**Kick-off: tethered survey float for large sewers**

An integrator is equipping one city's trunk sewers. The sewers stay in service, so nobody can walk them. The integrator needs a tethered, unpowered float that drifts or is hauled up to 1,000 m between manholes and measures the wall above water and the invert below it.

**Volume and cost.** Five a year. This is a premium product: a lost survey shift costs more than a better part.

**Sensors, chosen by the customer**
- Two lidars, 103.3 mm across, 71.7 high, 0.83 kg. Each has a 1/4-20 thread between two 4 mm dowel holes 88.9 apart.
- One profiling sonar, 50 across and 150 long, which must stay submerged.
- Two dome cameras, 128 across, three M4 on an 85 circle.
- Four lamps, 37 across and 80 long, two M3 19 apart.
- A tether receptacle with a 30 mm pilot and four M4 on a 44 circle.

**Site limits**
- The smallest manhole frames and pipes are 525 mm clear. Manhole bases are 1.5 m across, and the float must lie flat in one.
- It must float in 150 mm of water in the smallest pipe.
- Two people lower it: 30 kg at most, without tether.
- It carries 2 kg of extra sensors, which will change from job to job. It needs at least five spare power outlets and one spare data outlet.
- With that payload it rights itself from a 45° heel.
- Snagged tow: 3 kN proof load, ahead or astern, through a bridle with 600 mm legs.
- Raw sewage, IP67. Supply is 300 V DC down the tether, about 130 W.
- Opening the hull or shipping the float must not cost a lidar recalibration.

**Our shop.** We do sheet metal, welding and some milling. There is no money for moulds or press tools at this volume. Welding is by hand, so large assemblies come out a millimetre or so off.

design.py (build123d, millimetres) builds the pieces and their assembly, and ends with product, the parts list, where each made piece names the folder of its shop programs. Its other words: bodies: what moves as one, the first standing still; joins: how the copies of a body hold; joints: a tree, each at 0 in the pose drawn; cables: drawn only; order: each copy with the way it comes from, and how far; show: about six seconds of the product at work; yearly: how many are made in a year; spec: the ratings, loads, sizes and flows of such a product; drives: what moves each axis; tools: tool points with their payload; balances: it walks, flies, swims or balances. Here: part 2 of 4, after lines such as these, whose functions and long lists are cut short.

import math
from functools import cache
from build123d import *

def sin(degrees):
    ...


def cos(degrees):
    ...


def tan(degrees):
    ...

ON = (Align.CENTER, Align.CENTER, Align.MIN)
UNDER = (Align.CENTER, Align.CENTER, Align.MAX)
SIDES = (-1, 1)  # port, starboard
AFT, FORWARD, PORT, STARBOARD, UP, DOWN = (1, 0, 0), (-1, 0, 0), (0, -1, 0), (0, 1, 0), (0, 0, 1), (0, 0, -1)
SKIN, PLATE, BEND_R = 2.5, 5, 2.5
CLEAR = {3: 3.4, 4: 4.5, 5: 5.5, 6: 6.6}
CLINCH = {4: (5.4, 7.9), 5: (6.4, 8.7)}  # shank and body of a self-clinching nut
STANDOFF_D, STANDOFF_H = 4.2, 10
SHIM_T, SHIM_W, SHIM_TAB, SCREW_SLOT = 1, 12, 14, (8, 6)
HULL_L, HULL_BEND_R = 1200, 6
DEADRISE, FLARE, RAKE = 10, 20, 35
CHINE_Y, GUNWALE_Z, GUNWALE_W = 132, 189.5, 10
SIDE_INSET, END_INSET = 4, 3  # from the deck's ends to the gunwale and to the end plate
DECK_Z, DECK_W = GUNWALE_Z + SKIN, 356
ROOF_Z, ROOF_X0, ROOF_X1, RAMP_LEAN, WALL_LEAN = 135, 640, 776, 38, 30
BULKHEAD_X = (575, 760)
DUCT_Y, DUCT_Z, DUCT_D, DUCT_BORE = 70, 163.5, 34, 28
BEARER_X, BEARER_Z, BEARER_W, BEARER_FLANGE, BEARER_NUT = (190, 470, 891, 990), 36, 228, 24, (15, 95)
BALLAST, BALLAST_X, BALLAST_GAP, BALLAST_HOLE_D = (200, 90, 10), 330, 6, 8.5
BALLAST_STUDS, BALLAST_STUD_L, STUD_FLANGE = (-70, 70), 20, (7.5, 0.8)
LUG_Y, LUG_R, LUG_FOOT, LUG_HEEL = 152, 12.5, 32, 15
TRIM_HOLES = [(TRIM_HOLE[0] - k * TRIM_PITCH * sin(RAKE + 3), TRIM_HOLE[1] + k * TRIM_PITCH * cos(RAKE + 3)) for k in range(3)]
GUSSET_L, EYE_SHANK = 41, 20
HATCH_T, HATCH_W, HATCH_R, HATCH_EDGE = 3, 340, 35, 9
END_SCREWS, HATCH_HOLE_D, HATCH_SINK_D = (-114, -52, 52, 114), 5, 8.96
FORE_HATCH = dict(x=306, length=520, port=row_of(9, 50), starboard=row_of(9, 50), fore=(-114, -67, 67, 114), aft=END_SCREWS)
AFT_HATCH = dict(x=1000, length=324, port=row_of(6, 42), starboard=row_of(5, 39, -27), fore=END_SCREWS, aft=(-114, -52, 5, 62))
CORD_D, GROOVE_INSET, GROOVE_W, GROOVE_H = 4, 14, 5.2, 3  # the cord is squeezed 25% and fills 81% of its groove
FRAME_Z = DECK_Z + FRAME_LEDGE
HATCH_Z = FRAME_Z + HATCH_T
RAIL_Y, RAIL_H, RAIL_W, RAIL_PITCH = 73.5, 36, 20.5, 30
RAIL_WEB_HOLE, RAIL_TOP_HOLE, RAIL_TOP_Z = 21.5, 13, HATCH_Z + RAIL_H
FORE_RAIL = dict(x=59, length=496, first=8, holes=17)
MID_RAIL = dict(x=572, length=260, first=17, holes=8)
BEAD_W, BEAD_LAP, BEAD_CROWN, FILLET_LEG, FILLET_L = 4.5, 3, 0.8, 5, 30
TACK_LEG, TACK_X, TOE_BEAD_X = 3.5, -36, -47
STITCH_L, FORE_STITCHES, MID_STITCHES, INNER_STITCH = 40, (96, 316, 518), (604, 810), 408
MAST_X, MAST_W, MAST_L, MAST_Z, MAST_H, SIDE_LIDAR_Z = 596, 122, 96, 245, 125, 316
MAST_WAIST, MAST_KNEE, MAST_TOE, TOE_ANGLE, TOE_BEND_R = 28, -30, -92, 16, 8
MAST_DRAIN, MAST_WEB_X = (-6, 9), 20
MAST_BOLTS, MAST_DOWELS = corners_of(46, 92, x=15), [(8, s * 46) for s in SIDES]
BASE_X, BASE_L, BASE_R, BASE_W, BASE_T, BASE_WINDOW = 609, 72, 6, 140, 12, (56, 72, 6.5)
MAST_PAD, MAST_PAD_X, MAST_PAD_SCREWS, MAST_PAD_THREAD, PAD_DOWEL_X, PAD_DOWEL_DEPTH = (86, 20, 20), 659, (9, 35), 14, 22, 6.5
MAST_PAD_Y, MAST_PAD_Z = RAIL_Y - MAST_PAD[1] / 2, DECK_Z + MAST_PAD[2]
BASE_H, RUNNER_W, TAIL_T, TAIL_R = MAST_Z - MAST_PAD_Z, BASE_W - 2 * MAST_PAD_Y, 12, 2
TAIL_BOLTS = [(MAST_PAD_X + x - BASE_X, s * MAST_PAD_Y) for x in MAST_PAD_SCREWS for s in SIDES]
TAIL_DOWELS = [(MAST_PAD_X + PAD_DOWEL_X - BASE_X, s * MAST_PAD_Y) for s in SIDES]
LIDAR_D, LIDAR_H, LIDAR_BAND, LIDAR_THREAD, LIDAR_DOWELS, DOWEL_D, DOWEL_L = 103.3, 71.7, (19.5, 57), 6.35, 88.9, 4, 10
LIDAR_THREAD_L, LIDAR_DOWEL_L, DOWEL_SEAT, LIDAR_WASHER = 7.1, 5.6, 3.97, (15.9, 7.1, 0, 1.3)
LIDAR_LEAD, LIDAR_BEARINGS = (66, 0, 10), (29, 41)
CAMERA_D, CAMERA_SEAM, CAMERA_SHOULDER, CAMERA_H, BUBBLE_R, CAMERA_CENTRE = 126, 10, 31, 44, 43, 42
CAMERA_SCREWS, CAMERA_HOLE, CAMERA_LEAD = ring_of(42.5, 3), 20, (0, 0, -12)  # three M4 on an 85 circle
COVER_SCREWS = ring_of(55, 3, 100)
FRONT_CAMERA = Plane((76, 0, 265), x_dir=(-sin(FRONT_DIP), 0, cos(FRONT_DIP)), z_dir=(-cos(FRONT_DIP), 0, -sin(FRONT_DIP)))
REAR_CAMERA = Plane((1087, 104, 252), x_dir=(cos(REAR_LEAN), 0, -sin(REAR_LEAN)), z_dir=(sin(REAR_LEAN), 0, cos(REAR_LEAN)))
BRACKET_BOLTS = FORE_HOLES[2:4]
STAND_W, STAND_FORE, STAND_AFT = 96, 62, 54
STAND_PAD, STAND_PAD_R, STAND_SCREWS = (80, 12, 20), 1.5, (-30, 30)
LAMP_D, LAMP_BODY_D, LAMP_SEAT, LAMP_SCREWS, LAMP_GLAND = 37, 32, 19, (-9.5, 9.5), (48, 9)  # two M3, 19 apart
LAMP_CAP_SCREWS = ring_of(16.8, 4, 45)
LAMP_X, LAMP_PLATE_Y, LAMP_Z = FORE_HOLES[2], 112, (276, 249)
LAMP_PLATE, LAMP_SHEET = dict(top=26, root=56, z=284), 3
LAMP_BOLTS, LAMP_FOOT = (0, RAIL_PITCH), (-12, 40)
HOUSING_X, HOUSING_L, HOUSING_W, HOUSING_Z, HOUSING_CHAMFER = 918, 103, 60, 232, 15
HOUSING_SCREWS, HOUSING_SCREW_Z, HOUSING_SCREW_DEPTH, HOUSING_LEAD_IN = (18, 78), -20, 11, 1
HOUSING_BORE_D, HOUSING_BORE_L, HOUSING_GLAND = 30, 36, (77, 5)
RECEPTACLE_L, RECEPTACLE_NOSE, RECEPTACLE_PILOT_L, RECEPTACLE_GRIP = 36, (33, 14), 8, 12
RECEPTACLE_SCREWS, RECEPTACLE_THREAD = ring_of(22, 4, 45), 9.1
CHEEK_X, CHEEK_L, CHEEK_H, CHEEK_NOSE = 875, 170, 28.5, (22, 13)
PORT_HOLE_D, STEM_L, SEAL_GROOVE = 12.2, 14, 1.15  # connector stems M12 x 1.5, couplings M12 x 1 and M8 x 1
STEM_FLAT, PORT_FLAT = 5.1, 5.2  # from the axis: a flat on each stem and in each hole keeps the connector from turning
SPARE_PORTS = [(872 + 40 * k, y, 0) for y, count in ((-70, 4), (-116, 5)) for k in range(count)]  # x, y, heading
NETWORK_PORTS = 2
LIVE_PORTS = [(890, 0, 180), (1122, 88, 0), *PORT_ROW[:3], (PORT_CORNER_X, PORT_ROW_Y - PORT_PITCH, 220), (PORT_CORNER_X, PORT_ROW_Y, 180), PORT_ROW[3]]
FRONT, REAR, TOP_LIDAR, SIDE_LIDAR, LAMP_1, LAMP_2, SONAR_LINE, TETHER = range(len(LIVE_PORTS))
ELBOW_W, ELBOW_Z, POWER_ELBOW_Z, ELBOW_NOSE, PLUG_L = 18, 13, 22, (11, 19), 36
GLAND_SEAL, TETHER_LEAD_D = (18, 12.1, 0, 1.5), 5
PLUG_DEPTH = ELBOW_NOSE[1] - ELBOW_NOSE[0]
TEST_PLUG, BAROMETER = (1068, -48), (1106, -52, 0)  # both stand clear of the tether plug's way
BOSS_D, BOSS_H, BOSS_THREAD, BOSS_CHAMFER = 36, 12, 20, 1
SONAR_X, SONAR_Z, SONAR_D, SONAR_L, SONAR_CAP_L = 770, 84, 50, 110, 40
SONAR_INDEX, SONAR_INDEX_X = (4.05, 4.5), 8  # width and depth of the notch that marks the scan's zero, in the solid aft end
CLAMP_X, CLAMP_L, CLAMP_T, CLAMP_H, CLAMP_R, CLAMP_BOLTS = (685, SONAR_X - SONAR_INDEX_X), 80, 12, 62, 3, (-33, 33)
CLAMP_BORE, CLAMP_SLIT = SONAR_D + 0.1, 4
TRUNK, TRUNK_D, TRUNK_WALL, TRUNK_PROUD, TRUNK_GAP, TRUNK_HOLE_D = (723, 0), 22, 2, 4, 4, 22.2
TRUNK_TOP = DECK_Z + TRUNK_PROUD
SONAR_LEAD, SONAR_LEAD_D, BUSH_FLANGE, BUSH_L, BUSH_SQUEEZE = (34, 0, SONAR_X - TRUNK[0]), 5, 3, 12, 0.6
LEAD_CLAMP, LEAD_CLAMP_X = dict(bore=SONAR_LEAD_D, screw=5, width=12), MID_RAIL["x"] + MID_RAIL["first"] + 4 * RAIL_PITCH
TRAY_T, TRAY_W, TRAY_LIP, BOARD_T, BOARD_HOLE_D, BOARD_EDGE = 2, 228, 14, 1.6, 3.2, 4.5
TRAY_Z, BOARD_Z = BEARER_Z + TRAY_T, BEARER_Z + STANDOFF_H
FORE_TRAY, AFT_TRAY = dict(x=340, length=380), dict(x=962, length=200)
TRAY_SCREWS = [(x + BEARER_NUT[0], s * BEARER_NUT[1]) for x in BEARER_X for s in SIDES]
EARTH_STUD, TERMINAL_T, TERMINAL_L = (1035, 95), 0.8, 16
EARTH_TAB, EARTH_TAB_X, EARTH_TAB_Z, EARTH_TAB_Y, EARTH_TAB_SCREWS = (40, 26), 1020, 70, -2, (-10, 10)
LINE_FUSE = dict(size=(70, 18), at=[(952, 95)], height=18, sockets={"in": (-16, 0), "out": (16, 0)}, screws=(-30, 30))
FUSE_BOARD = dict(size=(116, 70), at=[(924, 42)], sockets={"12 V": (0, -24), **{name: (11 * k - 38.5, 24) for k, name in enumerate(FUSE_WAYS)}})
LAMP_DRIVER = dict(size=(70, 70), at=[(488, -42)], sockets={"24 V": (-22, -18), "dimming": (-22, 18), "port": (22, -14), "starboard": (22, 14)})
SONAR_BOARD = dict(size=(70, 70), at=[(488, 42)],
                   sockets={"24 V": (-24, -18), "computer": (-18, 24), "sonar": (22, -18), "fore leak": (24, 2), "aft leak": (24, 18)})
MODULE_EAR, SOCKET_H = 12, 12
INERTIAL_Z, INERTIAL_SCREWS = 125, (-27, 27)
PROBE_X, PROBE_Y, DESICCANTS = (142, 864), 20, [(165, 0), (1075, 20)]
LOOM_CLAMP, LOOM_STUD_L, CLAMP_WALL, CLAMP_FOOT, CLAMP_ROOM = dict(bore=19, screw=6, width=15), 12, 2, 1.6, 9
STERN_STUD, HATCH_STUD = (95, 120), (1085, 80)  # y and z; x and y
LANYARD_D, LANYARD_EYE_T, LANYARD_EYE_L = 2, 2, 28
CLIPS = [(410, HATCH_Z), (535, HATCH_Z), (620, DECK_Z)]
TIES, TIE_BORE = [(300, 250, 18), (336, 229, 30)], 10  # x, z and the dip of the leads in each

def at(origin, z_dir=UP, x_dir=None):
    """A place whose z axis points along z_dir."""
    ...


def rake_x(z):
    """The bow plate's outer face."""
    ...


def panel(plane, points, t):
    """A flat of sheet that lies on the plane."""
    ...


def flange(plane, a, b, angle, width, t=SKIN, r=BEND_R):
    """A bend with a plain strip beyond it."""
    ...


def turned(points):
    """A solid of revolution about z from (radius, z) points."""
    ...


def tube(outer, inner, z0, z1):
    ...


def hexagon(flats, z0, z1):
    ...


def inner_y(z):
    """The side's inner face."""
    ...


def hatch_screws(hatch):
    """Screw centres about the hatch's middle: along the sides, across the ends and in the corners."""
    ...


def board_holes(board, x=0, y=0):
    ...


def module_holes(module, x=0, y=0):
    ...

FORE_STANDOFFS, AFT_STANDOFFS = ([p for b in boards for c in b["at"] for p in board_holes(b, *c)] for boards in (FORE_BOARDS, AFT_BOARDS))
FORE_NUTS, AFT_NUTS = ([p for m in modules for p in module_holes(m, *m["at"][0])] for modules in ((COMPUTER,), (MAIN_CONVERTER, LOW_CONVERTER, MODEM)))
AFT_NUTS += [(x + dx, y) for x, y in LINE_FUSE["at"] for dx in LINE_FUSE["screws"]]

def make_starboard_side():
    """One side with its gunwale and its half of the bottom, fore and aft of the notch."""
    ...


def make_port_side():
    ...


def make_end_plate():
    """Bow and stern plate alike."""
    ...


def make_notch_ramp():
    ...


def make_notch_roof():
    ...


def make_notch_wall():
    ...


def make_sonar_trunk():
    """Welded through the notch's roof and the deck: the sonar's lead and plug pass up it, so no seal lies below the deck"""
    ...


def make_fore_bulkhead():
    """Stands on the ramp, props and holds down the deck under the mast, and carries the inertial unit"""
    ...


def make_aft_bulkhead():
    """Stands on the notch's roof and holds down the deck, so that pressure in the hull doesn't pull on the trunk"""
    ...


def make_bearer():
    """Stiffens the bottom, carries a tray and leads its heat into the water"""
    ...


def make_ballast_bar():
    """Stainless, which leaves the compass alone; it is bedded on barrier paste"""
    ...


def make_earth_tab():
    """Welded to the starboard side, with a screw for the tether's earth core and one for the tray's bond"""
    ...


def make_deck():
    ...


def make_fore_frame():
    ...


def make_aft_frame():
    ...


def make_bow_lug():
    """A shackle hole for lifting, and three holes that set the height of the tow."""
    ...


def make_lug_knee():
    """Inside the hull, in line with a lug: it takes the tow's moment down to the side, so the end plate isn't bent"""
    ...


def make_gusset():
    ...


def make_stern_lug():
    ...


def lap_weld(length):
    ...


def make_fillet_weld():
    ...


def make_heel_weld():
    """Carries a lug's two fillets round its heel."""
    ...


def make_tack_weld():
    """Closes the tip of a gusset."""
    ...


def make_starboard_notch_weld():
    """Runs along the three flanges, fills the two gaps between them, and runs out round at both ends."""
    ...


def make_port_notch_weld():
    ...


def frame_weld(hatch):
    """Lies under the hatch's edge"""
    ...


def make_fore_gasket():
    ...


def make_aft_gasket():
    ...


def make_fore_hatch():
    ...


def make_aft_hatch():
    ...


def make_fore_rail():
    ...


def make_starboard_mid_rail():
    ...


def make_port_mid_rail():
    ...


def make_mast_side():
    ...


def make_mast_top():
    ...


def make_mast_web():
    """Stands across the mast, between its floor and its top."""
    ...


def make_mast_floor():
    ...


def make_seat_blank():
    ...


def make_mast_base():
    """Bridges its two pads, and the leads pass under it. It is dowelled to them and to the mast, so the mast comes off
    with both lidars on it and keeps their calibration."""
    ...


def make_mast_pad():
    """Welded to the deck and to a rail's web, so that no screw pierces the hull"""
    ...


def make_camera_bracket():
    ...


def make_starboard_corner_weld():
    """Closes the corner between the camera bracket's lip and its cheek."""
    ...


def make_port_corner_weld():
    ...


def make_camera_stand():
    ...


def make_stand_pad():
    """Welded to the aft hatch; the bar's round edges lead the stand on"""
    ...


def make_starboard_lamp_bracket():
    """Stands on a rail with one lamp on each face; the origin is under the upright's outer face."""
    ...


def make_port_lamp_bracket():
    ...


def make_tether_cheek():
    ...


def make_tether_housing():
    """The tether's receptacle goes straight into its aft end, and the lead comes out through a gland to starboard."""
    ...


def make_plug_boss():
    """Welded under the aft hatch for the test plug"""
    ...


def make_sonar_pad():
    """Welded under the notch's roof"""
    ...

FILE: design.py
def make_sonar_clamp():
    """A slit collar: one bolt holds it to its pad, and the other, threadlocked at 2 N m, draws the slit shut. The aft one carries a dowel
    that enters the sonar's index notch, so the scan's zero stands square to the pad at each refit"""
    with BuildPart() as clamp:
        with BuildSketch():
            RectangleRounded(CLAMP_L, CLAMP_H, CLAMP_R)
            Circle(CLAMP_BORE / 2, mode=Mode.SUBTRACT)
            Rectangle(CLAMP_L, CLAMP_SLIT, align=(Align.MIN, Align.CENTER), mode=Mode.SUBTRACT)
        extrude(amount=CLAMP_T / 2, both=True)
        with Locations([at((x, CLAMP_H / 2, 0), STARBOARD) for x in CLAMP_BOLTS]):
            Hole(CLEAR[6] / 2)
        with Locations(at((0, 0, 0), STARBOARD)):
            Cylinder(DOWEL_SEAT / 2, CLAMP_H, align=ON, mode=Mode.SUBTRACT)
    return clamp.part


# ================================================================ trays and boards
def tray(sizes, slots, holes):
    """A plate with its port and starboard edges folded up. Its slots lie fore and aft, so the pitch of its two welded bearers may be 3 off.
    slots: centres on the float; holes: diameter and centres."""
    x, y = sizes["length"] / 2, TRAY_W / 2 - TRAY_T - BEND_R
    with BuildPart() as plate:
        add(panel(Plane.XY, [(-x, -y), (x, -y), (x, y), (-x, y)], TRAY_T))
        for s in SIDES:
            add(flange(Plane.XY, (s * x, s * y), (-s * x, s * y), 90, TRAY_LIP - TRAY_T - BEND_R, TRAY_T))
        for d, centres in holes:
            with Locations([(cx - sizes["x"], cy) for cx, cy in centres]):
                Hole(d / 2)
        with BuildSketch():
            with Locations([(cx - sizes["x"], cy) for cx, cy in slots]):
                SlotOverall(*SCREW_SLOT)
        extrude(amount=TRAY_T, mode=Mode.SUBTRACT)
    return plate.part


def make_fore_tray():
    return tray(FORE_TRAY, TRAY_SCREWS[:4], [(STANDOFF_D, FORE_STANDOFFS), (CLINCH[4][0], FORE_NUTS)])


def make_aft_tray():
    return tray(AFT_TRAY, TRAY_SCREWS[4:], [(STANDOFF_D, AFT_STANDOFFS), (CLINCH[4][0], AFT_NUTS + [EARTH_STUD])])


def bare_board(board):
    with BuildPart() as plate:
        with BuildSketch():
            Rectangle(*board["size"])
            with Locations(board_holes(board)):
                Circle(BOARD_HOLE_D / 2, mode=Mode.SUBTRACT)
        extrude(amount=BOARD_T)
    return plate.part


def make_fuse_board():
    return bare_board(FUSE_BOARD)


def make_lamp_driver():
    return bare_board(LAMP_DRIVER)


def make_sonar_interface():
    return bare_board(SONAR_BOARD)


# ================================================================ bought: electronics
def bought_board(board, chips):
    """A board with its keyed sockets and its larger chips (x, y, length, width, height)."""
    with BuildPart() as unit:
        add(bare_board(board))
        with Locations([(x, y, BOARD_T) for x, y in board["sockets"].values()]):
            Box(14, 15, SOCKET_H, align=ON)
            with Locations((0, 0, SOCKET_H)):
                Box(8, 11, 1, align=UNDER, mode=Mode.SUBTRACT)
        for x, y, *size in chips:
            with Locations((x, y, BOARD_T)):
                Box(*size, align=ON)
    return unit.part


def bought_module(module, fins):
    """A finned case between two mounting ears, with its sockets on top."""
    (length, width), height = module["size"], module["height"]
    with BuildPart() as unit:
        Box(length, width, 2, align=ON)
        Box(length, width - 2 * MODULE_EAR, height, align=ON)
        with Locations((-4 if fins > 5 else 0, 0, height)):
            with GridLocations(8, 0, fins, 1):
                Box(4, width, 5, align=UNDER, mode=Mode.SUBTRACT)
        with Locations([(x, y, height - 5) for x, y in module["sockets"].values()]):
            Box(12, 12, 9, align=ON)
        with Locations(module_holes(module)):
            Hole(CLEAR[4] / 2)
    return unit.part


def make_line_fuse():
    (length, width), height = LINE_FUSE["size"], LINE_FUSE["height"]
    with BuildPart() as holder:
        Box(length, width, 2, align=ON)
        Box(48, width, height, align=ON)
        with Locations([(x, y, height) for x, y in LINE_FUSE["sockets"].values()]):
            Box(12, 12, 4, align=ON)
        with Locations([(x, 0) for x in LINE_FUSE["screws"]]):
            Hole(CLEAR[4] / 2)
    return holder.part


def make_inertial_unit():
    with BuildPart() as unit:
        Box(2 * INERTIAL_SCREWS[1] + 12, 36, 3, align=ON)
        Box(40, 36, 18, align=ON)
        with Locations((0, 0, 18)):
            Cylinder(5, 6, align=ON)
        with Locations([(x, 0) for x in INERTIAL_SCREWS]):
            Hole(CLEAR[4] / 2)
    return unit.part


def make_leak_probe():
    with BuildPart() as probe:
        Box(12, 24, 3, align=ON)
        Cylinder(2.5, 8, align=ON)
    return probe.part


def make_desiccant():
    with BuildPart() as pack:
        Box(60, 40, 12, align=ON)
        fillet(pack.edges().group_by(Axis.Z)[-1], 4)
    return pack.part


def make_grommet():
    r, bore, lip = DUCT_D / 2, DUCT_BORE / 2, 2
    return turned([(bore, -lip), (r + 2, -lip), (r + 2, 0), (r, 0), (r, SKIN), (r + 2, SKIN), (r + 2, SKIN + lip), (bore, SKIN + lip)])


def make_cable_clip():
    with BuildPart() as clip:
        with BuildSketch(Plane.YZ):
            Rectangle(32, 1, align=(Align.CENTER, Align.MIN))
            with Locations((0, 5)):
                RectangleRounded(24, 10, 3)
                RectangleRounded(22, 8, 2, mode=Mode.SUBTRACT)
        extrude(amount=7, both=True)
    return clip.part


def clamp_centre(clamp):
    """The middle of a P-clip's loop, from its screw."""
    r = clamp["bore"] / 2 + CLAMP_WALL
    return 0, -r - CLAMP_ROOM, r


def p_clip(clamp):
    """A steel band with a rubber lining, drawn shut on its lead by one screw; the lead runs along x."""
    (_, y, r), half = clamp_centre(clamp), clamp["width"] / 2
    with BuildPart() as clip:
        with BuildSketch(Plane.YZ):
            with Locations((y, 0)):
                Rectangle(half - y, CLAMP_FOOT, align=(Align.MIN, Align.MIN))
            with Locations((y, r)):
                Circle(r)
                Circle(clamp["bore"] / 2, mode=Mode.SUBTRACT)
        extrude(amount=half, both=True)
        Hole(CLEAR[clamp["screw"]] / 2)
    return clip.part


def make_lanyard_eye():
    """Swaged on the rope, which leaves along y; its hole passes the stud's flange."""
    with BuildPart() as eye:
        add(tube(16, 8.4, 0, LANYARD_EYE_T))
        with Locations((0, 7, 0)):
            Box(5, 3, LANYARD_EYE_T, align=(Align.CENTER, Align.MIN, Align.MIN))
        with Locations((0, 9, 0)):
            Box(5, LANYARD_EYE_L - 9, 2 * LANYARD_EYE_T, align=(Align.CENTER, Align.MIN, Align.MIN))
    return eye.part


def make_trunk_bush():
    """Split, so that it goes on after the plug has passed; pressed into the trunk it grips the lead and keeps it off the rim."""
    bore, r = SONAR_LEAD_D / 2, (TRUNK_D + BUSH_SQUEEZE) / 2 - TRUNK_WALL
    return turned([(bore, -BUSH_L), (r - 1, -BUSH_L), (r, 2 - BUSH_L), (r, 0), (TRUNK_D / 2, 0), (TRUNK_D / 2, BUSH_FLANGE, 1), (bore, BUSH_FLANGE, 1)])


def make_cable_tie():
    with BuildPart() as tie:
        add(tube(TIE_BORE + 2, TIE_BORE, -1.8, 1.8))
        with Locations((TIE_BORE / 2 + 0.5, 0, 0)):
            Box(4.5, 5, 6, align=(Align.MIN, Align.CENTER, Align.CENTER))
    return tie.part


# ================================================================ bought: lidar, along z from its base
LIDAR_R = LIDAR_D / 2


def make_lidar_base():
    band = LIDAR_BAND[0]
    with BuildPart() as base:
        add(turned([(0, 0), (LIDAR_R, 0, 0.8), (LIDAR_R, band), (LIDAR_R - 3, band), (LIDAR_R - 3, band + 3), (LIDAR_R - 5, band + 3), (LIDAR_R - 5, 8),
                    (11, 8), (11, 11), (8, 11), (8, LIDAR_BEARINGS[0]), (6, LIDAR_BEARINGS[0]), (6, 47), (0, 47)]))
        with Locations(at(LIDAR_LEAD, AFT)):
            add(turned([(0, 0), (4, 0), (4.5, -7), (6, -7), (6, -17), (0, -17)]))
            for z in (-2.5, -5):
                add(tube(10, 7, z - 1, z), mode=Mode.SUBTRACT)
        Cylinder(LIDAR_THREAD / 2, LIDAR_THREAD_L, align=ON, mode=Mode.SUBTRACT)
        with GridLocations(0, LIDAR_DOWELS, 1, 2):
            Cylinder(DOWEL_D / 2 + 0.03, LIDAR_DOWEL_L, align=ON, mode=Mode.SUBTRACT)
    return base.part


def make_lidar_window():
    return tube(LIDAR_D - 0.6, LIDAR_D - 6, *LIDAR_BAND)


def make_lidar_cap():
    band = LIDAR_BAND[1]
    return turned([(0, LIDAR_H), (LIDAR_R, LIDAR_H, 1), (LIDAR_R, band), (LIDAR_R - 3, band), (LIDAR_R - 3, band - 3), (LIDAR_R - 5, band - 3),
                   (LIDAR_R - 5, LIDAR_H - 3), (0, LIDAR_H - 3)])


def make_lidar_board():
    """Power and interface board, with the encoder's read head"""
    with BuildPart() as board:
        add(tube(90, 16, 11, 12.6))
        with Locations((33, 0, 12.6)):
            Box(8, 10, 5, align=ON)
    return board.part


def make_lidar_stator():
    with BuildPart() as stator:
        with BuildSketch(Plane.XY.offset(16)):
            Circle(11)
            with PolarLocations(15, 12):
                Rectangle(9, 4.5)
            Circle(8, mode=Mode.SUBTRACT)
        extrude(amount=8)
    return stator.part


def make_lidar_bearing():
    return tube(21, 12, 0, 5)


def make_lidar_head():
    """The spinning frame: rotor bell, encoder disc, bearing hub and optics block"""
    with BuildPart() as head:
        add(turned([(10.55, 27), (23.5, 27), (23.5, 15), (26, 15), (26, 19), (37, 19), (37, 19.8), (26, 19.8), (26, 29), (10.55, 29)]))
        with Locations((-2, 0, 29)):
            Box(60, 56, 23, align=ON)
        Cylinder(10.55, 49, align=ON, mode=Mode.SUBTRACT)
    return head.part


def make_lidar_magnet():
    return tube(47, 40.5, 15.5, 24.5)


def make_lidar_lens():
    return turned([(0, 0), (11, 0), (11, 8), (9, 8), (0, 10)])


def make_lidar_processor():
    with BuildPart() as board:
        Cylinder(42, BOARD_T, align=ON)
        with Locations((0, 0, BOARD_T)):
            Box(22, 22, 3, align=ON)
    return board.part


# ================================================================ bought: dome camera, along z from its base
CAMERA_R = CAMERA_D / 2


def make_camera_base():
    with BuildPart() as base:
        add(turned([(3, CAMERA_LEAD[2]), (6, CAMERA_LEAD[2]), (7, 0), (CAMERA_R, 0, 1), (CAMERA_R + 1, CAMERA_SEAM, 0.5), (CAMERA_R - 3, CAMERA_SEAM),
                    (CAMERA_R - 3, 3), (3, 3)]))
        with Locations(CAMERA_SCREWS + COVER_SCREWS):
            Cylinder(5, CAMERA_SEAM, align=ON)
        with Locations(CAMERA_SCREWS):
            Cylinder(4 / 2, 9, align=ON, mode=Mode.SUBTRACT)
    return base.part


def make_camera_cover():
    with BuildPart() as cover:
        add(turned([(CAMERA_R - 2, CAMERA_SEAM), (CAMERA_R + 1, CAMERA_SEAM, 0.5), (CAMERA_R, CAMERA_SHOULDER, 2), (BUBBLE_R + 5, CAMERA_H, 1),
                    (BUBBLE_R, CAMERA_H), (BUBBLE_R, CAMERA_H - 3), (BUBBLE_R + 4, CAMERA_H - 3), (CAMERA_R - 3, CAMERA_SHOULDER - 1)]))
        with Locations([(x, y, CAMERA_SEAM) for x, y in COVER_SCREWS]):
            Cylinder(5, 22, align=ON)
            with Locations((0, 0, 20)):
                Cylinder(3.6, 20, align=ON, mode=Mode.SUBTRACT)
    return cover.part


def make_cover_screw():
    with BuildPart() as head:
        Cylinder(3, 3, align=ON)
        add(hexagon(2.5, 1, 3), mode=Mode.SUBTRACT)
    return head.part


def make_camera_bubble():
    with BuildPart() as bubble:
        with Locations((0, 0, CAMERA_CENTRE)):
            Sphere(BUBBLE_R, arc_size1=0, align=ON)
            Sphere(BUBBLE_R - 2, arc_size1=0, align=ON, mode=Mode.SUBTRACT)
        add(turned([(BUBBLE_R - 2, CAMERA_CENTRE), (BUBBLE_R, CAMERA_CENTRE), (BUBBLE_R, CAMERA_H - 3), (BUBBLE_R + 3, CAMERA_H - 3),
                    (BUBBLE_R + 3, CAMERA_H - 5), (BUBBLE_R - 2, CAMERA_H - 5)]))
    return bubble.part


def make_camera_board():
    return tube(96, 40, CAMERA_SEAM, CAMERA_SEAM + BOARD_T)


def make_pan_motor():
    """Geared stepper round a slip ring"""
    return turned([(3, 3), (17, 3), (17, 15), (6, 15), (6, 19), (3, 19)])


def make_camera_yoke():
    """Turntable, arms and the black shroud with its slot."""
    with BuildPart() as yoke:
        with Locations((0, 0, CAMERA_CENTRE)):
            Sphere(39, arc_size1=0, align=ON)
            Sphere(37.5, arc_size1=0, align=ON, mode=Mode.SUBTRACT)
        add(turned([(6.05, 15.1), (39, 15.1), (39, CAMERA_CENTRE), (37.5, CAMERA_CENTRE), (37.5, 18), (6.05, 18)]))
        with Locations((-16, 0, CAMERA_CENTRE - 13)):
            Box(60, 25, 60, align=(Align.MIN, Align.CENTER, Align.MIN), mode=Mode.SUBTRACT)
        with Locations([(0, s * 17, 18) for s in SIDES]):
            Box(20, 3, CAMERA_CENTRE - 10, align=ON)
        with Locations(at((0, 0, CAMERA_CENTRE), STARBOARD)):
            Cylinder(3.05, 37, mode=Mode.SUBTRACT)
    return yoke.part


def make_tilt_motor():
    with BuildPart() as motor:
        with Locations(at((0, 18.5, CAMERA_CENTRE), STARBOARD)):
            Cylinder(12, 14, align=ON)
    return motor.part


def make_zoom_block():
    with BuildPart() as block:
        with Locations((0, 0, CAMERA_CENTRE)):
            Box(24, 30.8, 28)
            Cylinder(11.5, 33, align=ON)
            Cylinder(3, 36.8, rotation=(90, 0, 0))
    return block.part


def make_camera_lens():
    return turned([(0, CAMERA_CENTRE + 33), (9, CAMERA_CENTRE + 33), (9, CAMERA_CENTRE + 35), (0, CAMERA_CENTRE + 36.5)])


# ================================================================ bought: lamp, shining along -x, its seat toward +y
ALONG_X = at((0, 0, 0), AFT, UP)


def make_lamp_body():
    r, waist = LAMP_D / 2, LAMP_BODY_D / 2
    with BuildPart() as lamp:
        add(ALONG_X * turned([(0, -22), (r - 3, -22), (r - 3, -26), (r, -26, 0.8), (r, -19, 1), (waist, -16), (waist, 14), (r, 17, 1), (r, 22, 1),
                              (waist - 1, 22), (waist - 1, 27, 1), (0, 27)]))
        with Locations((0, waist - 2, 0)):
            Box(28, LAMP_SEAT - waist + 2, 9, align=(Align.CENTER, Align.MIN, Align.CENTER))
        with Locations([(0, y, z) for y, z in LAMP_CAP_SCREWS]):
            add(ALONG_X * tube(3, 0, 20, 25))
        with Locations([(0, 0, s * LAMP_GLAND[1]) for s in SIDES]):
            add(ALONG_X * tube(9.5, 0, 27, LAMP_GLAND[0] - 6))
            add(ALONG_X * hexagon(9, LAMP_GLAND[0] - 6, LAMP_GLAND[0]))
        with Locations([at((x, LAMP_SEAT, 0), STARBOARD) for x in LAMP_SCREWS]):
            Cylinder(3 / 2, 7, align=UNDER, mode=Mode.SUBTRACT)
    return lamp.part


def make_lamp_reflector():
    with BuildPart() as reflector:
        add(ALONG_X * turned([(4.5, -22), (LAMP_D / 2 - 3, -22), (LAMP_D / 2 - 3, -26), (LAMP_D / 2 - 4.5, -26), (4.5, -23)]))
    return reflector.part


def make_lamp_led():
    with BuildPart() as led:
        add(ALONG_X * turned([(0, -22), (4.5, -22), (4.5, -25, 1.5), (0, -25)]))
    return led.part


def make_lamp_lens():
    with BuildPart() as lens:
        with BuildSketch(Plane.XY):
            with BuildLine():
                rim = Polyline((-32, 0), (-26, 0), (-26, LAMP_D / 2 - 0.5), (-28, LAMP_D / 2 - 0.5))
                TangentArc(rim @ 0, rim @ 1, tangent=(0, 1))
            make_face()
        revolve(axis=Axis.X)
    return lens.part


# ================================================================ bought: sonar, along z from its aft end
def make_sonar_body():
    r = SONAR_D / 2
    with BuildPart() as body:
        add(turned([(0, 0), (r, 0, 1), (r, SONAR_L), (3.05, SONAR_L), (3.05, SONAR_L - 6), (r - 3, SONAR_L - 6), (r - 3, 14), (0, 14)]))
        with Locations(at(SONAR_LEAD, AFT)):
            Cylinder(5, SONAR_LEAD[0] - r + 2, align=UNDER)
        with BuildSketch(Plane.YZ.offset(r)):
            SlotCenterToCenter(2 * SONAR_INDEX_X, SONAR_INDEX[0], rotation=90)
        extrude(amount=-SONAR_INDEX[1], mode=Mode.SUBTRACT)
    return body.part


def make_sonar_cap():
    r, end = SONAR_D / 2, SONAR_L + SONAR_CAP_L
    return turned([(r - 2, SONAR_L), (r, SONAR_L), (r, end, 16), (0, end), (0, end - 2), (r - 2, end - 2, 14)])


def make_sonar_motor():
    return turned([(0, SONAR_L - 34), (18, SONAR_L - 34), (18, SONAR_L - 6), (3.05, SONAR_L - 6), (3.05, SONAR_L - 26), (0, SONAR_L - 26)])


def make_sonar_electronics():
    with BuildPart() as board:
        with Locations((0, 0, 14)):
            Box(40, BOARD_T, 58, align=ON)
    return board.part


def make_sonar_head():
    """Shaft and transducer, which looks down."""
    with BuildPart() as head:
        add(tube(6, 0, SONAR_L - 25.9, SONAR_L + 10))
        with Locations(at((0, 0, SONAR_L + 18), FORWARD)):
            Cylinder(11, 20)
            Cylinder(9, 14, align=ON)
    return head.part


# ================================================================ bought: connectors and fittings, on their panel at z = 0
def sealed_stem(foot):
    """A foot with an O-ring's groove, and under it an M12 x 1.5 stem with one flat."""
    with BuildPart() as stem:
        Cylinder(6, STEM_L, align=UNDER)
        split(bisect_by=Plane.YZ.offset(-STEM_FLAT))
        add(foot)
        add(tube(16, 12, 0, SEAL_GROOVE), mode=Mode.SUBTRACT)
    return stem.part


def make_spare_socket():
    with BuildPart() as socket:
        add(sealed_stem(hexagon(18, 0, 5)))
        add(turned([(0, 5), (5.5, 5), (5.5, 15), (4, 15), (4, 21), (2.8, 21), (2.8, 13), (0, 13)]))
    return socket.part


def make_dust_cap():
    return turned([(4, 17), (5.5, 17), (5.5, 22.5, 1), (0, 22.5), (0, 21), (4, 21)])


def make_elbow(nose_z):
    """A square body, which a spanner holds; the contacts and their coding key are left undrawn"""
    with BuildPart() as body:
        Box(ELBOW_W, ELBOW_W, nose_z + 8, align=ON)
        chamfer(body.edges().filter_by(Axis.Z), 3)
    with BuildPart() as elbow:
        add(sealed_stem(body.part))
        with Locations(at((0, 0, nose_z), AFT)):
            Cylinder(6, ELBOW_NOSE[1], align=ON)
    return elbow.part


def make_plug():
    """Its gland grips and seals a lead of 4 to 6 mm, which ends at the contacts."""
    return turned([(6, 0), (7.5, 0), (7.5, 11), (6.5, 11), (6.5, 26), (4, PLUG_L), (3, PLUG_L), (3, PLUG_DEPTH), (6, PLUG_DEPTH)])


COUPLER_L = 44


def make_coupler():
    """A mated pair of in-line plugs, round its lead."""
    return turned([(3, 0), (4.5, 0), (7, 8), (7, COUPLER_L - 12), (6, COUPLER_L - 12), (6, COUPLER_L - 5), (4.5, COUPLER_L), (3, COUPLER_L)])


def make_coupler_nut():
    with BuildPart() as nut:
        add(tube(14, 12, COUPLER_L - 12, COUPLER_L - 5))
        with PolarLocations(7.3, 12):
            Cylinder(0.8, COUPLER_L, align=ON, mode=Mode.SUBTRACT)
    return nut.part


def make_barometer():
    with BuildPart() as sensor:
        add(sealed_stem(hexagon(18, 0, 6)))
        add(turned([(0, 6), (8, 6), (8, 10), (4, 15), (1, 15), (1, 12), (0, 12)]))
    return sensor.part


def make_test_plug():
    with BuildPart() as plug:
        add([hexagon(32, 0, 15), tube(26, 0, 15, 18), tube(BOSS_THREAD, 0, -HATCH_T - BOSS_H + 1, 0)])
        add(tube(25.4, BOSS_THREAD, 0, 1.5), mode=Mode.SUBTRACT)
    return plug.part


def make_receptacle():
    z, pilot, nose, tip = RECEPTACLE_L, HOUSING_BORE_D / 2 - 0.1, RECEPTACLE_NOSE[0] / 2, RECEPTACLE_L + RECEPTACLE_NOSE[1]
    with BuildPart() as receptacle:
        add(turned([(12, -RECEPTACLE_PILOT_L), (pilot, -RECEPTACLE_PILOT_L, 1), (pilot, 1.5), (pilot + 2.8, 1.5), (pilot + 2.8, 0), (27, 0), (27, z, 1),
                    (nose, z), (nose, tip), (nose - 3, tip), (nose - 3, z), (0, z), (0, 0), (12, 0)]))
        with Locations([(0, s * 30, 15) for s in SIDES]):
            Box(50, 10, 18, mode=Mode.SUBTRACT)
        with Locations([(x, y, z) for x, y in RECEPTACLE_SCREWS]):
            CounterBoreHole(CLEAR[4] / 2, 7.5 / 2, z - RECEPTACLE_GRIP, z)
    return receptacle.part


def make_tether_cap():
    z, nose, tip = RECEPTACLE_L, RECEPTACLE_NOSE[0] / 2, RECEPTACLE_L + RECEPTACLE_NOSE[1]
    return turned([(nose, z + 1), (25, z + 1, 1), (25, tip + 4, 3), (0, tip + 4), (0, tip), (nose, tip)])


def make_gland():
    with BuildPart() as gland:
        add([hexagon(15, 0, 3.5), turned([(0, -8), (6, -8), (6, 5.5), (8.35, 5.5), (8.35, 16), (6, 22), (0, 22)])])
        Hole(TETHER_LEAD_D / 2)
    return gland.part


def make_eye_bolt():
    """A DIN 580 head on a long shank."""
    with BuildPart() as eye:
        add(turned([(0, -EYE_SHANK), (4, -EYE_SHANK), (4, 0), (10, 0), (10, 4), (6, 8), (0, 8)]))
        with Locations((0, 0, 18.5)):
            Torus(14, 4, rotation=(90, 0, 0))
    return eye.part


# ================================================================ bought: fasteners
def shank(d, length):
    return [(0, -length), (0.4 * d, -length), (d / 2, 0.1 * d - length)]


@cache
def make_cap_screw(d, length):
    head = {4: 7, 5: 8.5, 6: 10}[d] / 2
    with BuildPart() as screw:
        add(turned([*shank(d, length), (d / 2, 0), (head, 0), (head, 0.9 * d), (head - 0.08 * d, d), (0, d)]))
        add(hexagon(d - 1, 0.45 * d, d), mode=Mode.SUBTRACT)
    return screw.part


@cache
def make_button_screw(d, length):
    with BuildPart() as screw:
        with BuildSketch(Plane.XZ):
            with BuildLine():
                edge = Polyline((0.38 * d, 0.55 * d), (0, 0.55 * d), *shank(d, length), (d / 2, 0), (0.95 * d, 0), (0.95 * d, 0.08 * d))
                RadiusArc(edge @ 1, edge @ 0, -1.1 * d)
            make_face()
        revolve(axis=Axis.Z)
        add(hexagon({3: 2, 4: 2.5, 5: 3}[d], 0.2 * d, d), mode=Mode.SUBTRACT)
    return screw.part


def make_hatch_screw():
    with BuildPart() as screw:
        add(turned([*shank(4, 10), (2, 2 - HATCH_SINK_D / 2), (HATCH_SINK_D / 2, 0), (0, 0)]))
        add(hexagon(2.5, -1.8, 0), mode=Mode.SUBTRACT)
    return screw.part


def weld_stud(length):
    r, height = STUD_FLANGE[0] / 2, STUD_FLANGE[1]
    return turned([(0, 0), (r, 0), (r, height), (3, height), (3, length), (0, length)])


def make_hexagon_bolt(d, length, flats):
    with BuildPart() as bolt:
        add([turned([*shank(d, length), (d / 2, 0), (0, 0)]), hexagon(flats, 0, 4)])
    return bolt.part


@cache
def make_nut(d):
    flats, height, collar = {5: (8, 4.7, 1.5), 6: (10, 5.2, 1.8), 8: (13, 6.8, 2.4), 12: (18, 6, 0)}[d]
    with BuildPart() as nut:
        add(hexagon(flats, 0, height))
        if collar:
            add(turned([(0, height), (0.47 * flats, height), (0.4 * flats, height + collar), (0, height + collar)]))
        Hole(d / 2)
    return nut.part


WASHER = {5: (10, 5.3, 0, 1), 6: (12, 6.4, 0, 1.6), 8: (16, 8.4, 0, 1.6)}


@cache
def make_washer(d):
    return tube(*WASHER[d])

def make_shim():
    """Its slot passes an M5 screw, and its tab points along x."""
    with BuildPart() as shim:
        with BuildSketch():
            with Locations(((SHIM_TAB - SHIM_W / 2) / 2, 0)):
                RectangleRounded(SHIM_TAB + SHIM_W / 2, SHIM_W, 1)
            SlotCenterPoint((-SHIM_W / 2, 0), (0, 0), CLEAR[5], mode=Mode.SUBTRACT)
        extrude(amount=-SHIM_T)
    return shim.part


@cache
def make_clinch_nut(d):
    neck, body = CLINCH[d]
    return turned([(d / 2, -0.9), (neck / 2, -0.9), (neck / 2, 0), (body / 2, 0), (body / 2, 2), (d / 2, 2)])


def make_standoff():
    return tube(STANDOFF_D, 3, 0, STANDOFF_H)


def make_dowel():
    r = DOWEL_D / 2
    return turned([(0, 0), (r - 0.4, 0), (r, 0.4), (r, DOWEL_L - 0.4), (r - 0.4, DOWEL_L), (0, DOWEL_L)])


def make_o_ring(bore, cord):
    with BuildPart() as ring:
        Torus((bore + cord) / 2, cord / 2)
    return ring.part


def make_ring_terminal():
    with BuildPart() as lug:
        add(tube(9, 4.3, 0, TERMINAL_T))
        with Locations((4, 0, 0)):
            Box(TERMINAL_L - 4, 4, 3, align=(Align.MIN, Align.CENTER, Align.MIN))
    return lug.part


# ================================================================ places
STERN = Location((HULL_L, 0, 0), (0, 0, 180))
BOW_PLATE = at((rake_x(0), 0, 0), (cos(RAKE), 0, sin(RAKE)), STARBOARD)
MAST = Location((MAST_X, 0, MAST_Z))
SEATS = [at((MAST_X, 0, MAST_Z + MAST_H), UP, AFT), *[at((MAST_X, s * MAST_W / 2, SIDE_LIDAR_Z), (0, s, 0), AFT) for s in SIDES]]
LIDARS = SEATS[:2]
CAMERAS = [FRONT_CAMERA.location, REAR_CAMERA.location]
SONAR = at((SONAR_X, 0, SONAR_Z), FORWARD, UP)
LAMPS = [Location((LAMP_X, s * y, z), (0 if s * way > 0 else 180, 0, 0)) for s in SIDES
         for y, z, way in ((LAMP_PLATE_Y - LAMP_SEAT, LAMP_Z[0], 1), (LAMP_PLATE_Y + LAMP_SHEET + LAMP_SEAT, LAMP_Z[1], -1))]
EYES = [at((TRIM_HOLES[2][0], s * LUG_Y, TRIM_HOLES[2][1]), (0, -s, 0), UP) for s in SIDES]
SOCKETS, ELBOWS, (BAROMETER_AT,) = ([Location((x, y, HATCH_Z), heading) for x, y, heading in ports] for ports in (SPARE_PORTS, LIVE_PORTS, [BAROMETER]))
PLUGS = [p * at((ELBOW_NOSE[0], 0, POWER_ELBOW_Z if k == TETHER else ELBOW_Z), AFT) for k, p in enumerate(ELBOWS)]
STEMS = [*SOCKETS, BAROMETER_AT, *ELBOWS]
HOUSING = Location((HOUSING_X, 0, HOUSING_Z))
RECEPTACLE = HOUSING * at((HOUSING_L, 0, 0), AFT, UP)
GLAND = HOUSING * at((HOUSING_GLAND[0], HOUSING_W / 2 + GLAND_SEAL[3], HOUSING_GLAND[1]), STARBOARD, AFT)
INERTIAL = at((BULKHEAD_X[0], 0, INERTIAL_Z), FORWARD, STARBOARD)
PROBES = [Location((x, PROBE_Y, SKIN / cos(DEADRISE) + PROBE_Y * tan(DEADRISE)), (DEADRISE, 0, 0)) for x in PROBE_X]
COUPLERS = [at((774, 2, 223), AFT), at((806, 45, 213), (cos(40), 0, sin(40))), at((678, -25, 225), AFT)]
TAIL_BOLT_AT = [Location((BASE_X + x, y, MAST_PAD_Z + TAIL_T)) for x, y in TAIL_BOLTS]
MAST_BOLT_AT = [at((MAST_X + x, y, MAST_Z - BASE_T), DOWN) for x, y in MAST_BOLTS]
BRACKET_BOLT_AT = [at((x, s * (RAIL_Y + SKIN), HATCH_Z + RAIL_WEB_HOLE), (0, s, 0), UP) for s in SIDES for x in BRACKET_BOLTS]
BRACKET_WASHER_AT = [p * at((0, 0, -2 * SKIN - SHIM_T), DOWN, AFT) for p in BRACKET_BOLT_AT]  # they bridge the slots under the nuts
STAND_SCREW_AT = [at((REAR_CAMERA.origin.X + x, REAR_CAMERA.origin.Y + s * STAND_W / 2, HATCH_Z + STAND_PAD[2] / 2), (0, s, 0), (x, 0, 0))
                  for s in SIDES for x in STAND_SCREWS]
HOUSING_SCREW_AT = [HOUSING * at((x, s * (HOUSING_W / 2 + SHIM_T + SKIN), HOUSING_SCREW_Z), (0, s, 0), UP) for s in SIDES for x in HOUSING_SCREWS]
SHIM_AT = [p * Pos(0, 0, -SKIN) for p in BRACKET_BOLT_AT + STAND_SCREW_AT + HOUSING_SCREW_AT]
LEAD_CLAMP_AT = at((LEAD_CLAMP_X, RAIL_Y + RAIL_TOP_HOLE, DECK_Z + RAIL_H), UP, STARBOARD)
LOOM_STUD_AT = [at((HULL_L - rake_x(STERN_STUD[1]) - SKIN / cos(RAKE), *STERN_STUD), (-cos(RAKE), 0, sin(RAKE)), PORT),
                at((*HATCH_STUD, FRAME_Z), DOWN, FORWARD)]
LOOM_CLAMP_AT = [p * Pos(0, 0, LANYARD_EYE_T) for p in LOOM_STUD_AT]
LAMP_BOLT_AT = [Location((LAMP_X + x, s * (RAIL_Y + RAIL_TOP_HOLE), RAIL_TOP_Z + LAMP_SHEET)) for s in SIDES for x in LAMP_BOLTS]
CLAMP_BOLT_AT = [at((x, y, SONAR_Z - CLAMP_H / 2), DOWN) for x in CLAMP_X for y in CLAMP_BOLTS]
EARTH_TAB_AT = Location((EARTH_TAB_X, inner_y(EARTH_TAB_Z - PLATE) - EARTH_TAB[1] / 2, EARTH_TAB_Z))
TERMINALS = [Location((*EARTH_STUD, TRAY_Z)), *[EARTH_TAB_AT * Location((x, EARTH_TAB_Y, 0), (0, 0, 180 * (x < 0))) for x in EARTH_TAB_SCREWS]]
BALLAST_AT = [Location((BALLAST_X, 0, SKIN / cos(DEADRISE)), (s * DEADRISE, 0, 0)) * Pos(0, s * (BALLAST_GAP + BALLAST[1] / 2), 0) for s in SIDES]
STUD_AT = [p * Pos(x, 0) for p in BALLAST_AT for x in BALLAST_STUDS]
TIE_AT = [Location((x, 0, z), (0, dip, 0)) * at((0, 0, 0), AFT, UP) for x, z, dip in TIES]
DOWEL_AT = [*[p * Pos(0, s * LIDAR_DOWELS / 2, -PLATE) for p in SEATS for s in SIDES], *[MAST * Pos(x, y, PLATE - DOWEL_L) for x, y in MAST_DOWELS],
            *[Location((BASE_X + x, y, MAST_PAD_Z - DOWEL_L / 2)) for x, y in TAIL_DOWELS], Location((CLAMP_X[1], 0, SONAR_Z + CLAMP_H / 2 - DOWEL_L))]
FLIP = Location((0, 0, 0), (180, 0, 0))


def seams(xs, y, z, facing=1):
    """Places for beads on both sides of the float, port first, that face outboard or, with -1, inboard."""
    return [Location((x, s * y, z), 0 if s * facing > 0 else 180) for s in SIDES for x in xs]


STITCH_AT = seams(FORE_STITCHES, RAIL_Y + RAIL_W, HATCH_Z) + seams(MID_STITCHES, RAIL_Y + RAIL_W, DECK_Z)
LUG_SEAMS = (LUG_FOOT - FILLET_L / 2, HULL_L - LUG_FOOT + FILLET_L / 2)
FILLET_AT = seams(LUG_SEAMS, LUG_Y + PLATE, DECK_Z) + seams(LUG_SEAMS, LUG_Y, DECK_Z, -1) + seams([INNER_STITCH], RAIL_Y, HATCH_Z, -1)
FILLET_AT += [MAST * Location((MAST_KNEE, 0, 0), (0, TOE_ANGLE, 0)) * p for p in seams([TOE_BEAD_X], MAST_W / 2 - PLATE, PLATE, -1)]
HEEL_AT = [end * Location((LUG_FOOT, s * (LUG_Y + PLATE / 2), DECK_Z), -90) for end in (Location(), STERN) for s in SIDES]


def behind(place, depth):
    """The far face of what a screw at that place passes through, facing away."""
    return place * Pos(0, 0, -depth) * FLIP


if __name__ == "__main__":
    end_plate, bearer, bow_lug, gusset, stern_lug = make_end_plate(), make_bearer(), make_bow_lug(), make_gusset(), make_stern_lug()
    fore_rail, mast_side, cheek = make_fore_rail(), make_mast_side(), make_tether_cheek()
    stand_pad, sonar_pad, sonar_clamp = make_stand_pad(), make_sonar_pad(), make_sonar_clamp()
    spare_socket, elbow = make_spare_socket(), make_elbow(ELBOW_Z)
    hatch_screw, standoff, grommet, dust_cap, plug, coupler = make_hatch_screw(), make_standoff(), make_grommet(), make_dust_cap(), make_plug(), make_coupler()

    def copies_of(piece, places):
        return [place * piece for place in places]

    def on_tray(unit, z):
        return [Location((x, y, z)) for x, y in unit["at"]]

    assembly = Compound(children=[
        Location() * make_starboard_side(),  # Starboard side-1
        Location() * make_port_side(),  # Port side-1
        *copies_of(end_plate, [BOW_PLATE, STERN * BOW_PLATE]),  # End plate
        Location() * make_notch_ramp(),  # Notch ramp-1
        Location() * make_notch_roof(),  # Notch roof-1
        Location() * make_notch_wall(),  # Notch wall-1
        Location((BULKHEAD_X[0], 0, 0)) * make_fore_bulkhead(),  # Fore bulkhead-1
        Location((BULKHEAD_X[1], 0, 0)) * make_aft_bulkhead(),  # Aft bulkhead-1
        *copies_of(bearer, [Location((x, 0, 0)) for x in BEARER_X]),  # Bearer
        Location((0, 0, GUNWALE_Z)) * make_deck(),  # Deck-1
        Location((FORE_HATCH["x"], 0, FRAME_Z)) * make_fore_frame(),  # Fore frame-1
        Location((AFT_HATCH["x"], 0, FRAME_Z)) * make_aft_frame(),  # Aft frame-1
        Location((*TRUNK, TRUNK_TOP)) * make_sonar_trunk(),  # Sonar trunk-1
        *copies_of(bow_lug, [Location((0, s * (LUG_Y + PLATE / 2), 0)) for s in SIDES]),  # Bow lug
        *copies_of(gusset, [Location((0, -LUG_Y - PLATE, DECK_Z)) * FLIP, Location((0, LUG_Y + PLATE, GUNWALE_Z))]),  # Gusset
        *copies_of(stern_lug, [STERN * Location((0, s * (LUG_Y + PLATE / 2), 0)) for s in SIDES]),  # Stern lug
        *copies_of(make_lug_knee(), [end * Pos(0, s * (LUG_Y + PLATE / 2), 0) for end in (Location(), STERN) for s in SIDES]),  # Lug knee
        EARTH_TAB_AT * make_earth_tab(),  # Earth tab-1
        Location((MID_RAIL["x"], -RAIL_Y, DECK_Z)) * make_port_mid_rail(),  # Port mid rail-1
        Location((MID_RAIL["x"], RAIL_Y, DECK_Z)) * make_starboard_mid_rail(),  # Starboard mid rail-1
        *copies_of(sonar_pad, [Location((x, 0, ROOF_Z)) for x in CLAMP_X]),  # Sonar pad
        *copies_of(make_eye_bolt(), EYES),  # Eye bolt
        *copies_of(make_washer(8), [behind(p, PLATE) for p in EYES]),  # Eye washer
        *copies_of(make_nut(8), [behind(p, PLATE + WASHER[8][3]) for p in EYES]),  # Eye nut
        *copies_of(weld_stud(BALLAST_STUD_L), STUD_AT),  # Ballast stud
        *copies_of(make_ballast_bar(), BALLAST_AT),  # Ballast bar
        *copies_of(make_washer(6), [p * Pos(0, 0, BALLAST[2]) for p in STUD_AT]),  # Ballast washer
        *copies_of(make_nut(6), [p * Pos(0, 0, BALLAST[2] + WASHER[6][3]) for p in STUD_AT]),  # Ballast nut

        *copies_of(lap_weld(HULL_L - 2 * SIDE_INSET), seams([HULL_L / 2], DECK_W / 2, GUNWALE_Z)),  # Gunwale weld
        Location() * make_port_notch_weld(),  # Port notch weld-1
        Location() * make_starboard_notch_weld(),  # Starboard notch weld-1
        Location((FORE_HATCH["x"], 0, DECK_Z)) * frame_weld(FORE_HATCH),  # Fore frame weld-1
        Location((AFT_HATCH["x"], 0, DECK_Z)) * frame_weld(AFT_HATCH),  # Aft frame weld-1
        *copies_of(lap_weld(STITCH_L), STITCH_AT),  # Stitch weld
        *copies_of(make_fillet_weld(), FILLET_AT),  # Fillet weld
        *copies_of(make_heel_weld(), HEEL_AT),  # Heel weld
        *copies_of(make_tack_weld(), seams([TACK_X], LUG_Y + PLATE, DECK_Z)),  # Tack weld
        Location(FRONT_CAMERA.origin) * make_port_corner_weld(),  # Port corner weld-1
        Location(FRONT_CAMERA.origin) * make_starboard_corner_weld(),  # Starboard corner weld-1

        Location((FORE_HATCH["x"], 0, FRAME_Z - GROOVE_H / 2)) * make_fore_gasket(),  # Fore gasket-1
        Location((AFT_HATCH["x"], 0, FRAME_Z - GROOVE_H / 2)) * make_aft_gasket(),  # Aft gasket-1
        Location((FORE_HATCH["x"], 0, HATCH_Z)) * make_fore_hatch(),  # Fore hatch-1
        Location((AFT_HATCH["x"], 0, HATCH_Z)) * make_aft_hatch(),  # Aft hatch-1
        *copies_of(hatch_screw, [Location((h["x"] + x, y, HATCH_Z)) for h in (FORE_HATCH, AFT_HATCH) for x, y in hatch_screws(h)]),  # Hatch screw
        Location((FORE_RAIL["x"] + FORE_RAIL["length"], -RAIL_Y, HATCH_Z), (0, 0, 180)) * fore_rail,  # Fore rail-1
        Location((FORE_RAIL["x"], RAIL_Y, HATCH_Z)) * fore_rail,  # Fore rail-2
        *copies_of(make_cable_clip(), [Location((x, 0, z)) for x, z in CLIPS]),  # Cable clip
        *copies_of(make_cable_tie(), TIE_AT),  # Cable tie

        *copies_of(make_mast_pad(), [Location((MAST_PAD_X, s * MAST_PAD_Y, MAST_PAD_Z)) for s in SIDES]),  # Mast pad
        Location((BASE_X, 0, MAST_PAD_Z)) * make_mast_base(),  # Mast base-1
        MAST * make_mast_floor(),  # Mast floor-1
        *copies_of(mast_side, [MAST * Pos(0, s * (MAST_W - PLATE) / 2, 0) for s in SIDES]),  # Mast side
        MAST * Pos(MAST_WEB_X, 0, PLATE) * make_mast_web(),  # Mast web-1
        MAST * Pos(0, 0, MAST_H) * make_mast_top(),  # Mast top-1
        *copies_of(make_cap_screw(5, 25), [p * Pos(0, 0, WASHER[5][3]) for p in MAST_BOLT_AT + TAIL_BOLT_AT]),  # Mast bolt
        *copies_of(make_washer(5), MAST_BOLT_AT + TAIL_BOLT_AT),  # Mast washer
        *copies_of(make_nut(5), [behind(p, BASE_T + PLATE) for p in MAST_BOLT_AT]),  # Mast nut
        *copies_of(make_dowel(), DOWEL_AT),  # Dowel
        SEATS[2] * make_seat_blank(),  # Seat blank-1
        behind(SEATS[2], PLATE) * make_hexagon_bolt(6, 12, 10),  # Blank bolt-1
        *copies_of(tube(*LIDAR_WASHER), [behind(p, PLATE) for p in LIDARS]),  # Lidar washer
        *copies_of(make_hexagon_bolt(LIDAR_THREAD, 12.7, 11.1), [behind(p, PLATE + LIDAR_WASHER[3]) for p in LIDARS]),  # Lidar bolt
        *copies_of(make_lidar_base(), LIDARS),  # Lidar base
        *copies_of(make_lidar_window(), LIDARS),  # Lidar window
        *copies_of(make_lidar_cap(), LIDARS),  # Lidar cap
        *copies_of(make_lidar_board(), LIDARS),  # Lidar board
        *copies_of(make_lidar_stator(), LIDARS),  # Lidar stator
        *copies_of(make_lidar_bearing(), [p * Pos(0, 0, z) for p in LIDARS for z in LIDAR_BEARINGS]),  # Lidar bearing
        *copies_of(make_lidar_head(), LIDARS),  # Lidar head
        *copies_of(make_lidar_magnet(), LIDARS),  # Lidar magnet
        *copies_of(make_lidar_lens(), [p * at((28, s * 13, 40.5), AFT) for p in LIDARS for s in SIDES]),  # Lidar lens
        *copies_of(make_lidar_processor(), [p * Pos(0, 0, 52) for p in LIDARS]),  # Lidar processor

        Location(FRONT_CAMERA.origin) * make_camera_bracket(),  # Camera bracket-1
        Location(REAR_CAMERA.origin) * make_camera_stand(),  # Camera stand-1
        *copies_of(stand_pad, [Location((REAR_CAMERA.origin.X, REAR_CAMERA.origin.Y + s * (STAND_W / 2 - SKIN - SHIM_T - STAND_PAD[1] / 2), HATCH_Z + STAND_PAD[2] / 2)) for s in SIDES]),  # Stand pad
        *copies_of(make_button_screw(5, 12), STAND_SCREW_AT),  # Stand screw
        *copies_of(make_button_screw(5, 14), [*BRACKET_BOLT_AT, *LAMP_BOLT_AT, LEAD_CLAMP_AT * Pos(0, 0, CLAMP_FOOT)]),  # Rail bolt
        *copies_of(make_washer(5), BRACKET_WASHER_AT),  # Rail washer
        *copies_of(make_nut(5), [*[p * Pos(0, 0, WASHER[5][3]) for p in BRACKET_WASHER_AT], *[behind(p, LAMP_SHEET + SKIN) for p in LAMP_BOLT_AT], behind(LEAD_CLAMP_AT, SKIN)]),  # Rail nut
        *copies_of(make_shim(), SHIM_AT),  # Shim
        *copies_of(make_cap_screw(4, 10), [behind(p * Pos(x, y), SKIN) for p in CAMERAS for x, y in CAMERA_SCREWS]),  # Camera screw
        *copies_of(make_camera_base(), CAMERAS),  # Camera base
        *copies_of(make_camera_cover(), CAMERAS),  # Camera cover
        *copies_of(make_cover_screw(), [p * Pos(x, y, CAMERA_SEAM + 20) for p in CAMERAS for x, y in COVER_SCREWS]),  # Cover screw
        *copies_of(make_camera_bubble(), CAMERAS),  # Camera bubble
        *copies_of(make_camera_board(), CAMERAS),  # Camera board
        *copies_of(make_pan_motor(), CAMERAS),  # Pan motor
        *copies_of(make_camera_yoke(), CAMERAS),  # Camera yoke
        *copies_of(make_tilt_motor(), CAMERAS),  # Tilt motor
        *copies_of(make_zoom_block(), CAMERAS),  # Zoom block
        *copies_of(make_camera_lens(), CAMERAS),  # Camera lens

        Location((LAMP_X, -LAMP_PLATE_Y - LAMP_SHEET, RAIL_TOP_Z)) * make_port_lamp_bracket(),  # Port lamp bracket-1
        Location((LAMP_X, LAMP_PLATE_Y + LAMP_SHEET, RAIL_TOP_Z)) * make_starboard_lamp_bracket(),  # Starboard lamp bracket-1
        *copies_of(make_lamp_body(), LAMPS),  # Lamp body
        *copies_of(make_lamp_reflector(), LAMPS),  # Lamp reflector
        *copies_of(make_lamp_led(), LAMPS),  # Lamp LED
        *copies_of(make_lamp_lens(), LAMPS),  # Lamp lens
        *copies_of(make_button_screw(3, 8), [p * at((x, LAMP_SEAT + LAMP_SHEET, 0), STARBOARD) for p in LAMPS for x in LAMP_SCREWS]),  # Lamp screw

        SONAR * make_sonar_body(),  # Sonar body-1
        SONAR * make_sonar_cap(),  # Sonar cap-1
        SONAR * make_sonar_motor(),  # Sonar motor-1
        SONAR * make_sonar_electronics(),  # Sonar electronics-1
        SONAR * make_sonar_head(),  # Sonar head-1
        *copies_of(sonar_clamp, [at((x, 0, SONAR_Z), AFT, STARBOARD) for x in CLAMP_X]),  # Sonar clamp
        *copies_of(make_washer(6), CLAMP_BOLT_AT),  # Clamp washer
        *copies_of(make_cap_screw(6, 80), [p * Pos(0, 0, WASHER[6][3]) for p in CLAMP_BOLT_AT]),  # Clamp bolt
        Location((*TRUNK, TRUNK_TOP)) * make_trunk_bush(),  # Trunk bush-1
        LEAD_CLAMP_AT * p_clip(LEAD_CLAMP),  # Lead clamp-1

        *copies_of(cheek, [Location((CHEEK_X, s * (HOUSING_W / 2 + SHIM_T + SKIN / 2), HATCH_Z)) for s in SIDES]),  # Tether cheek
        HOUSING * make_tether_housing(),  # Tether housing-1
        *copies_of(make_button_screw(5, 12), HOUSING_SCREW_AT),  # Housing screw
        RECEPTACLE * make_receptacle(),  # Tether receptacle-1
        RECEPTACLE * Pos(0, 0, 0.75) * make_o_ring(HOUSING_BORE_D, 2),  # Receptacle O-ring-1
        *copies_of(make_cap_screw(4, 20), [RECEPTACLE * Pos(x, y, RECEPTACLE_GRIP) for x, y in RECEPTACLE_SCREWS]),  # Receptacle screw
        RECEPTACLE * make_tether_cap(),  # Tether cap-1
        GLAND * Pos(0, 0, -GLAND_SEAL[3]) * tube(*GLAND_SEAL),  # Gland seal-1
        GLAND * make_gland(),  # Gland-1
        Location((*TEST_PLUG, HATCH_Z - HATCH_T)) * make_plug_boss(),  # Plug boss-1
        Location((*TEST_PLUG, HATCH_Z)) * make_test_plug(),  # Test plug-1
        Location((*TEST_PLUG, HATCH_Z + 0.75)) * make_o_ring(20, 2),  # Plug O-ring-1
        BAROMETER_AT * make_barometer(),  # Barometer-1
        *copies_of(spare_socket, SOCKETS[:NETWORK_PORTS]),  # Network socket
        *copies_of(spare_socket, SOCKETS[NETWORK_PORTS:]),  # Spare socket
        *copies_of(dust_cap, SOCKETS[:NETWORK_PORTS]),  # Network cap
        *copies_of(dust_cap, SOCKETS[NETWORK_PORTS:]),  # Power cap
        *copies_of(elbow, ELBOWS[:LAMP_1]),  # Elbow connector
        *copies_of(plug, PLUGS[:LAMP_1]),  # Lead plug
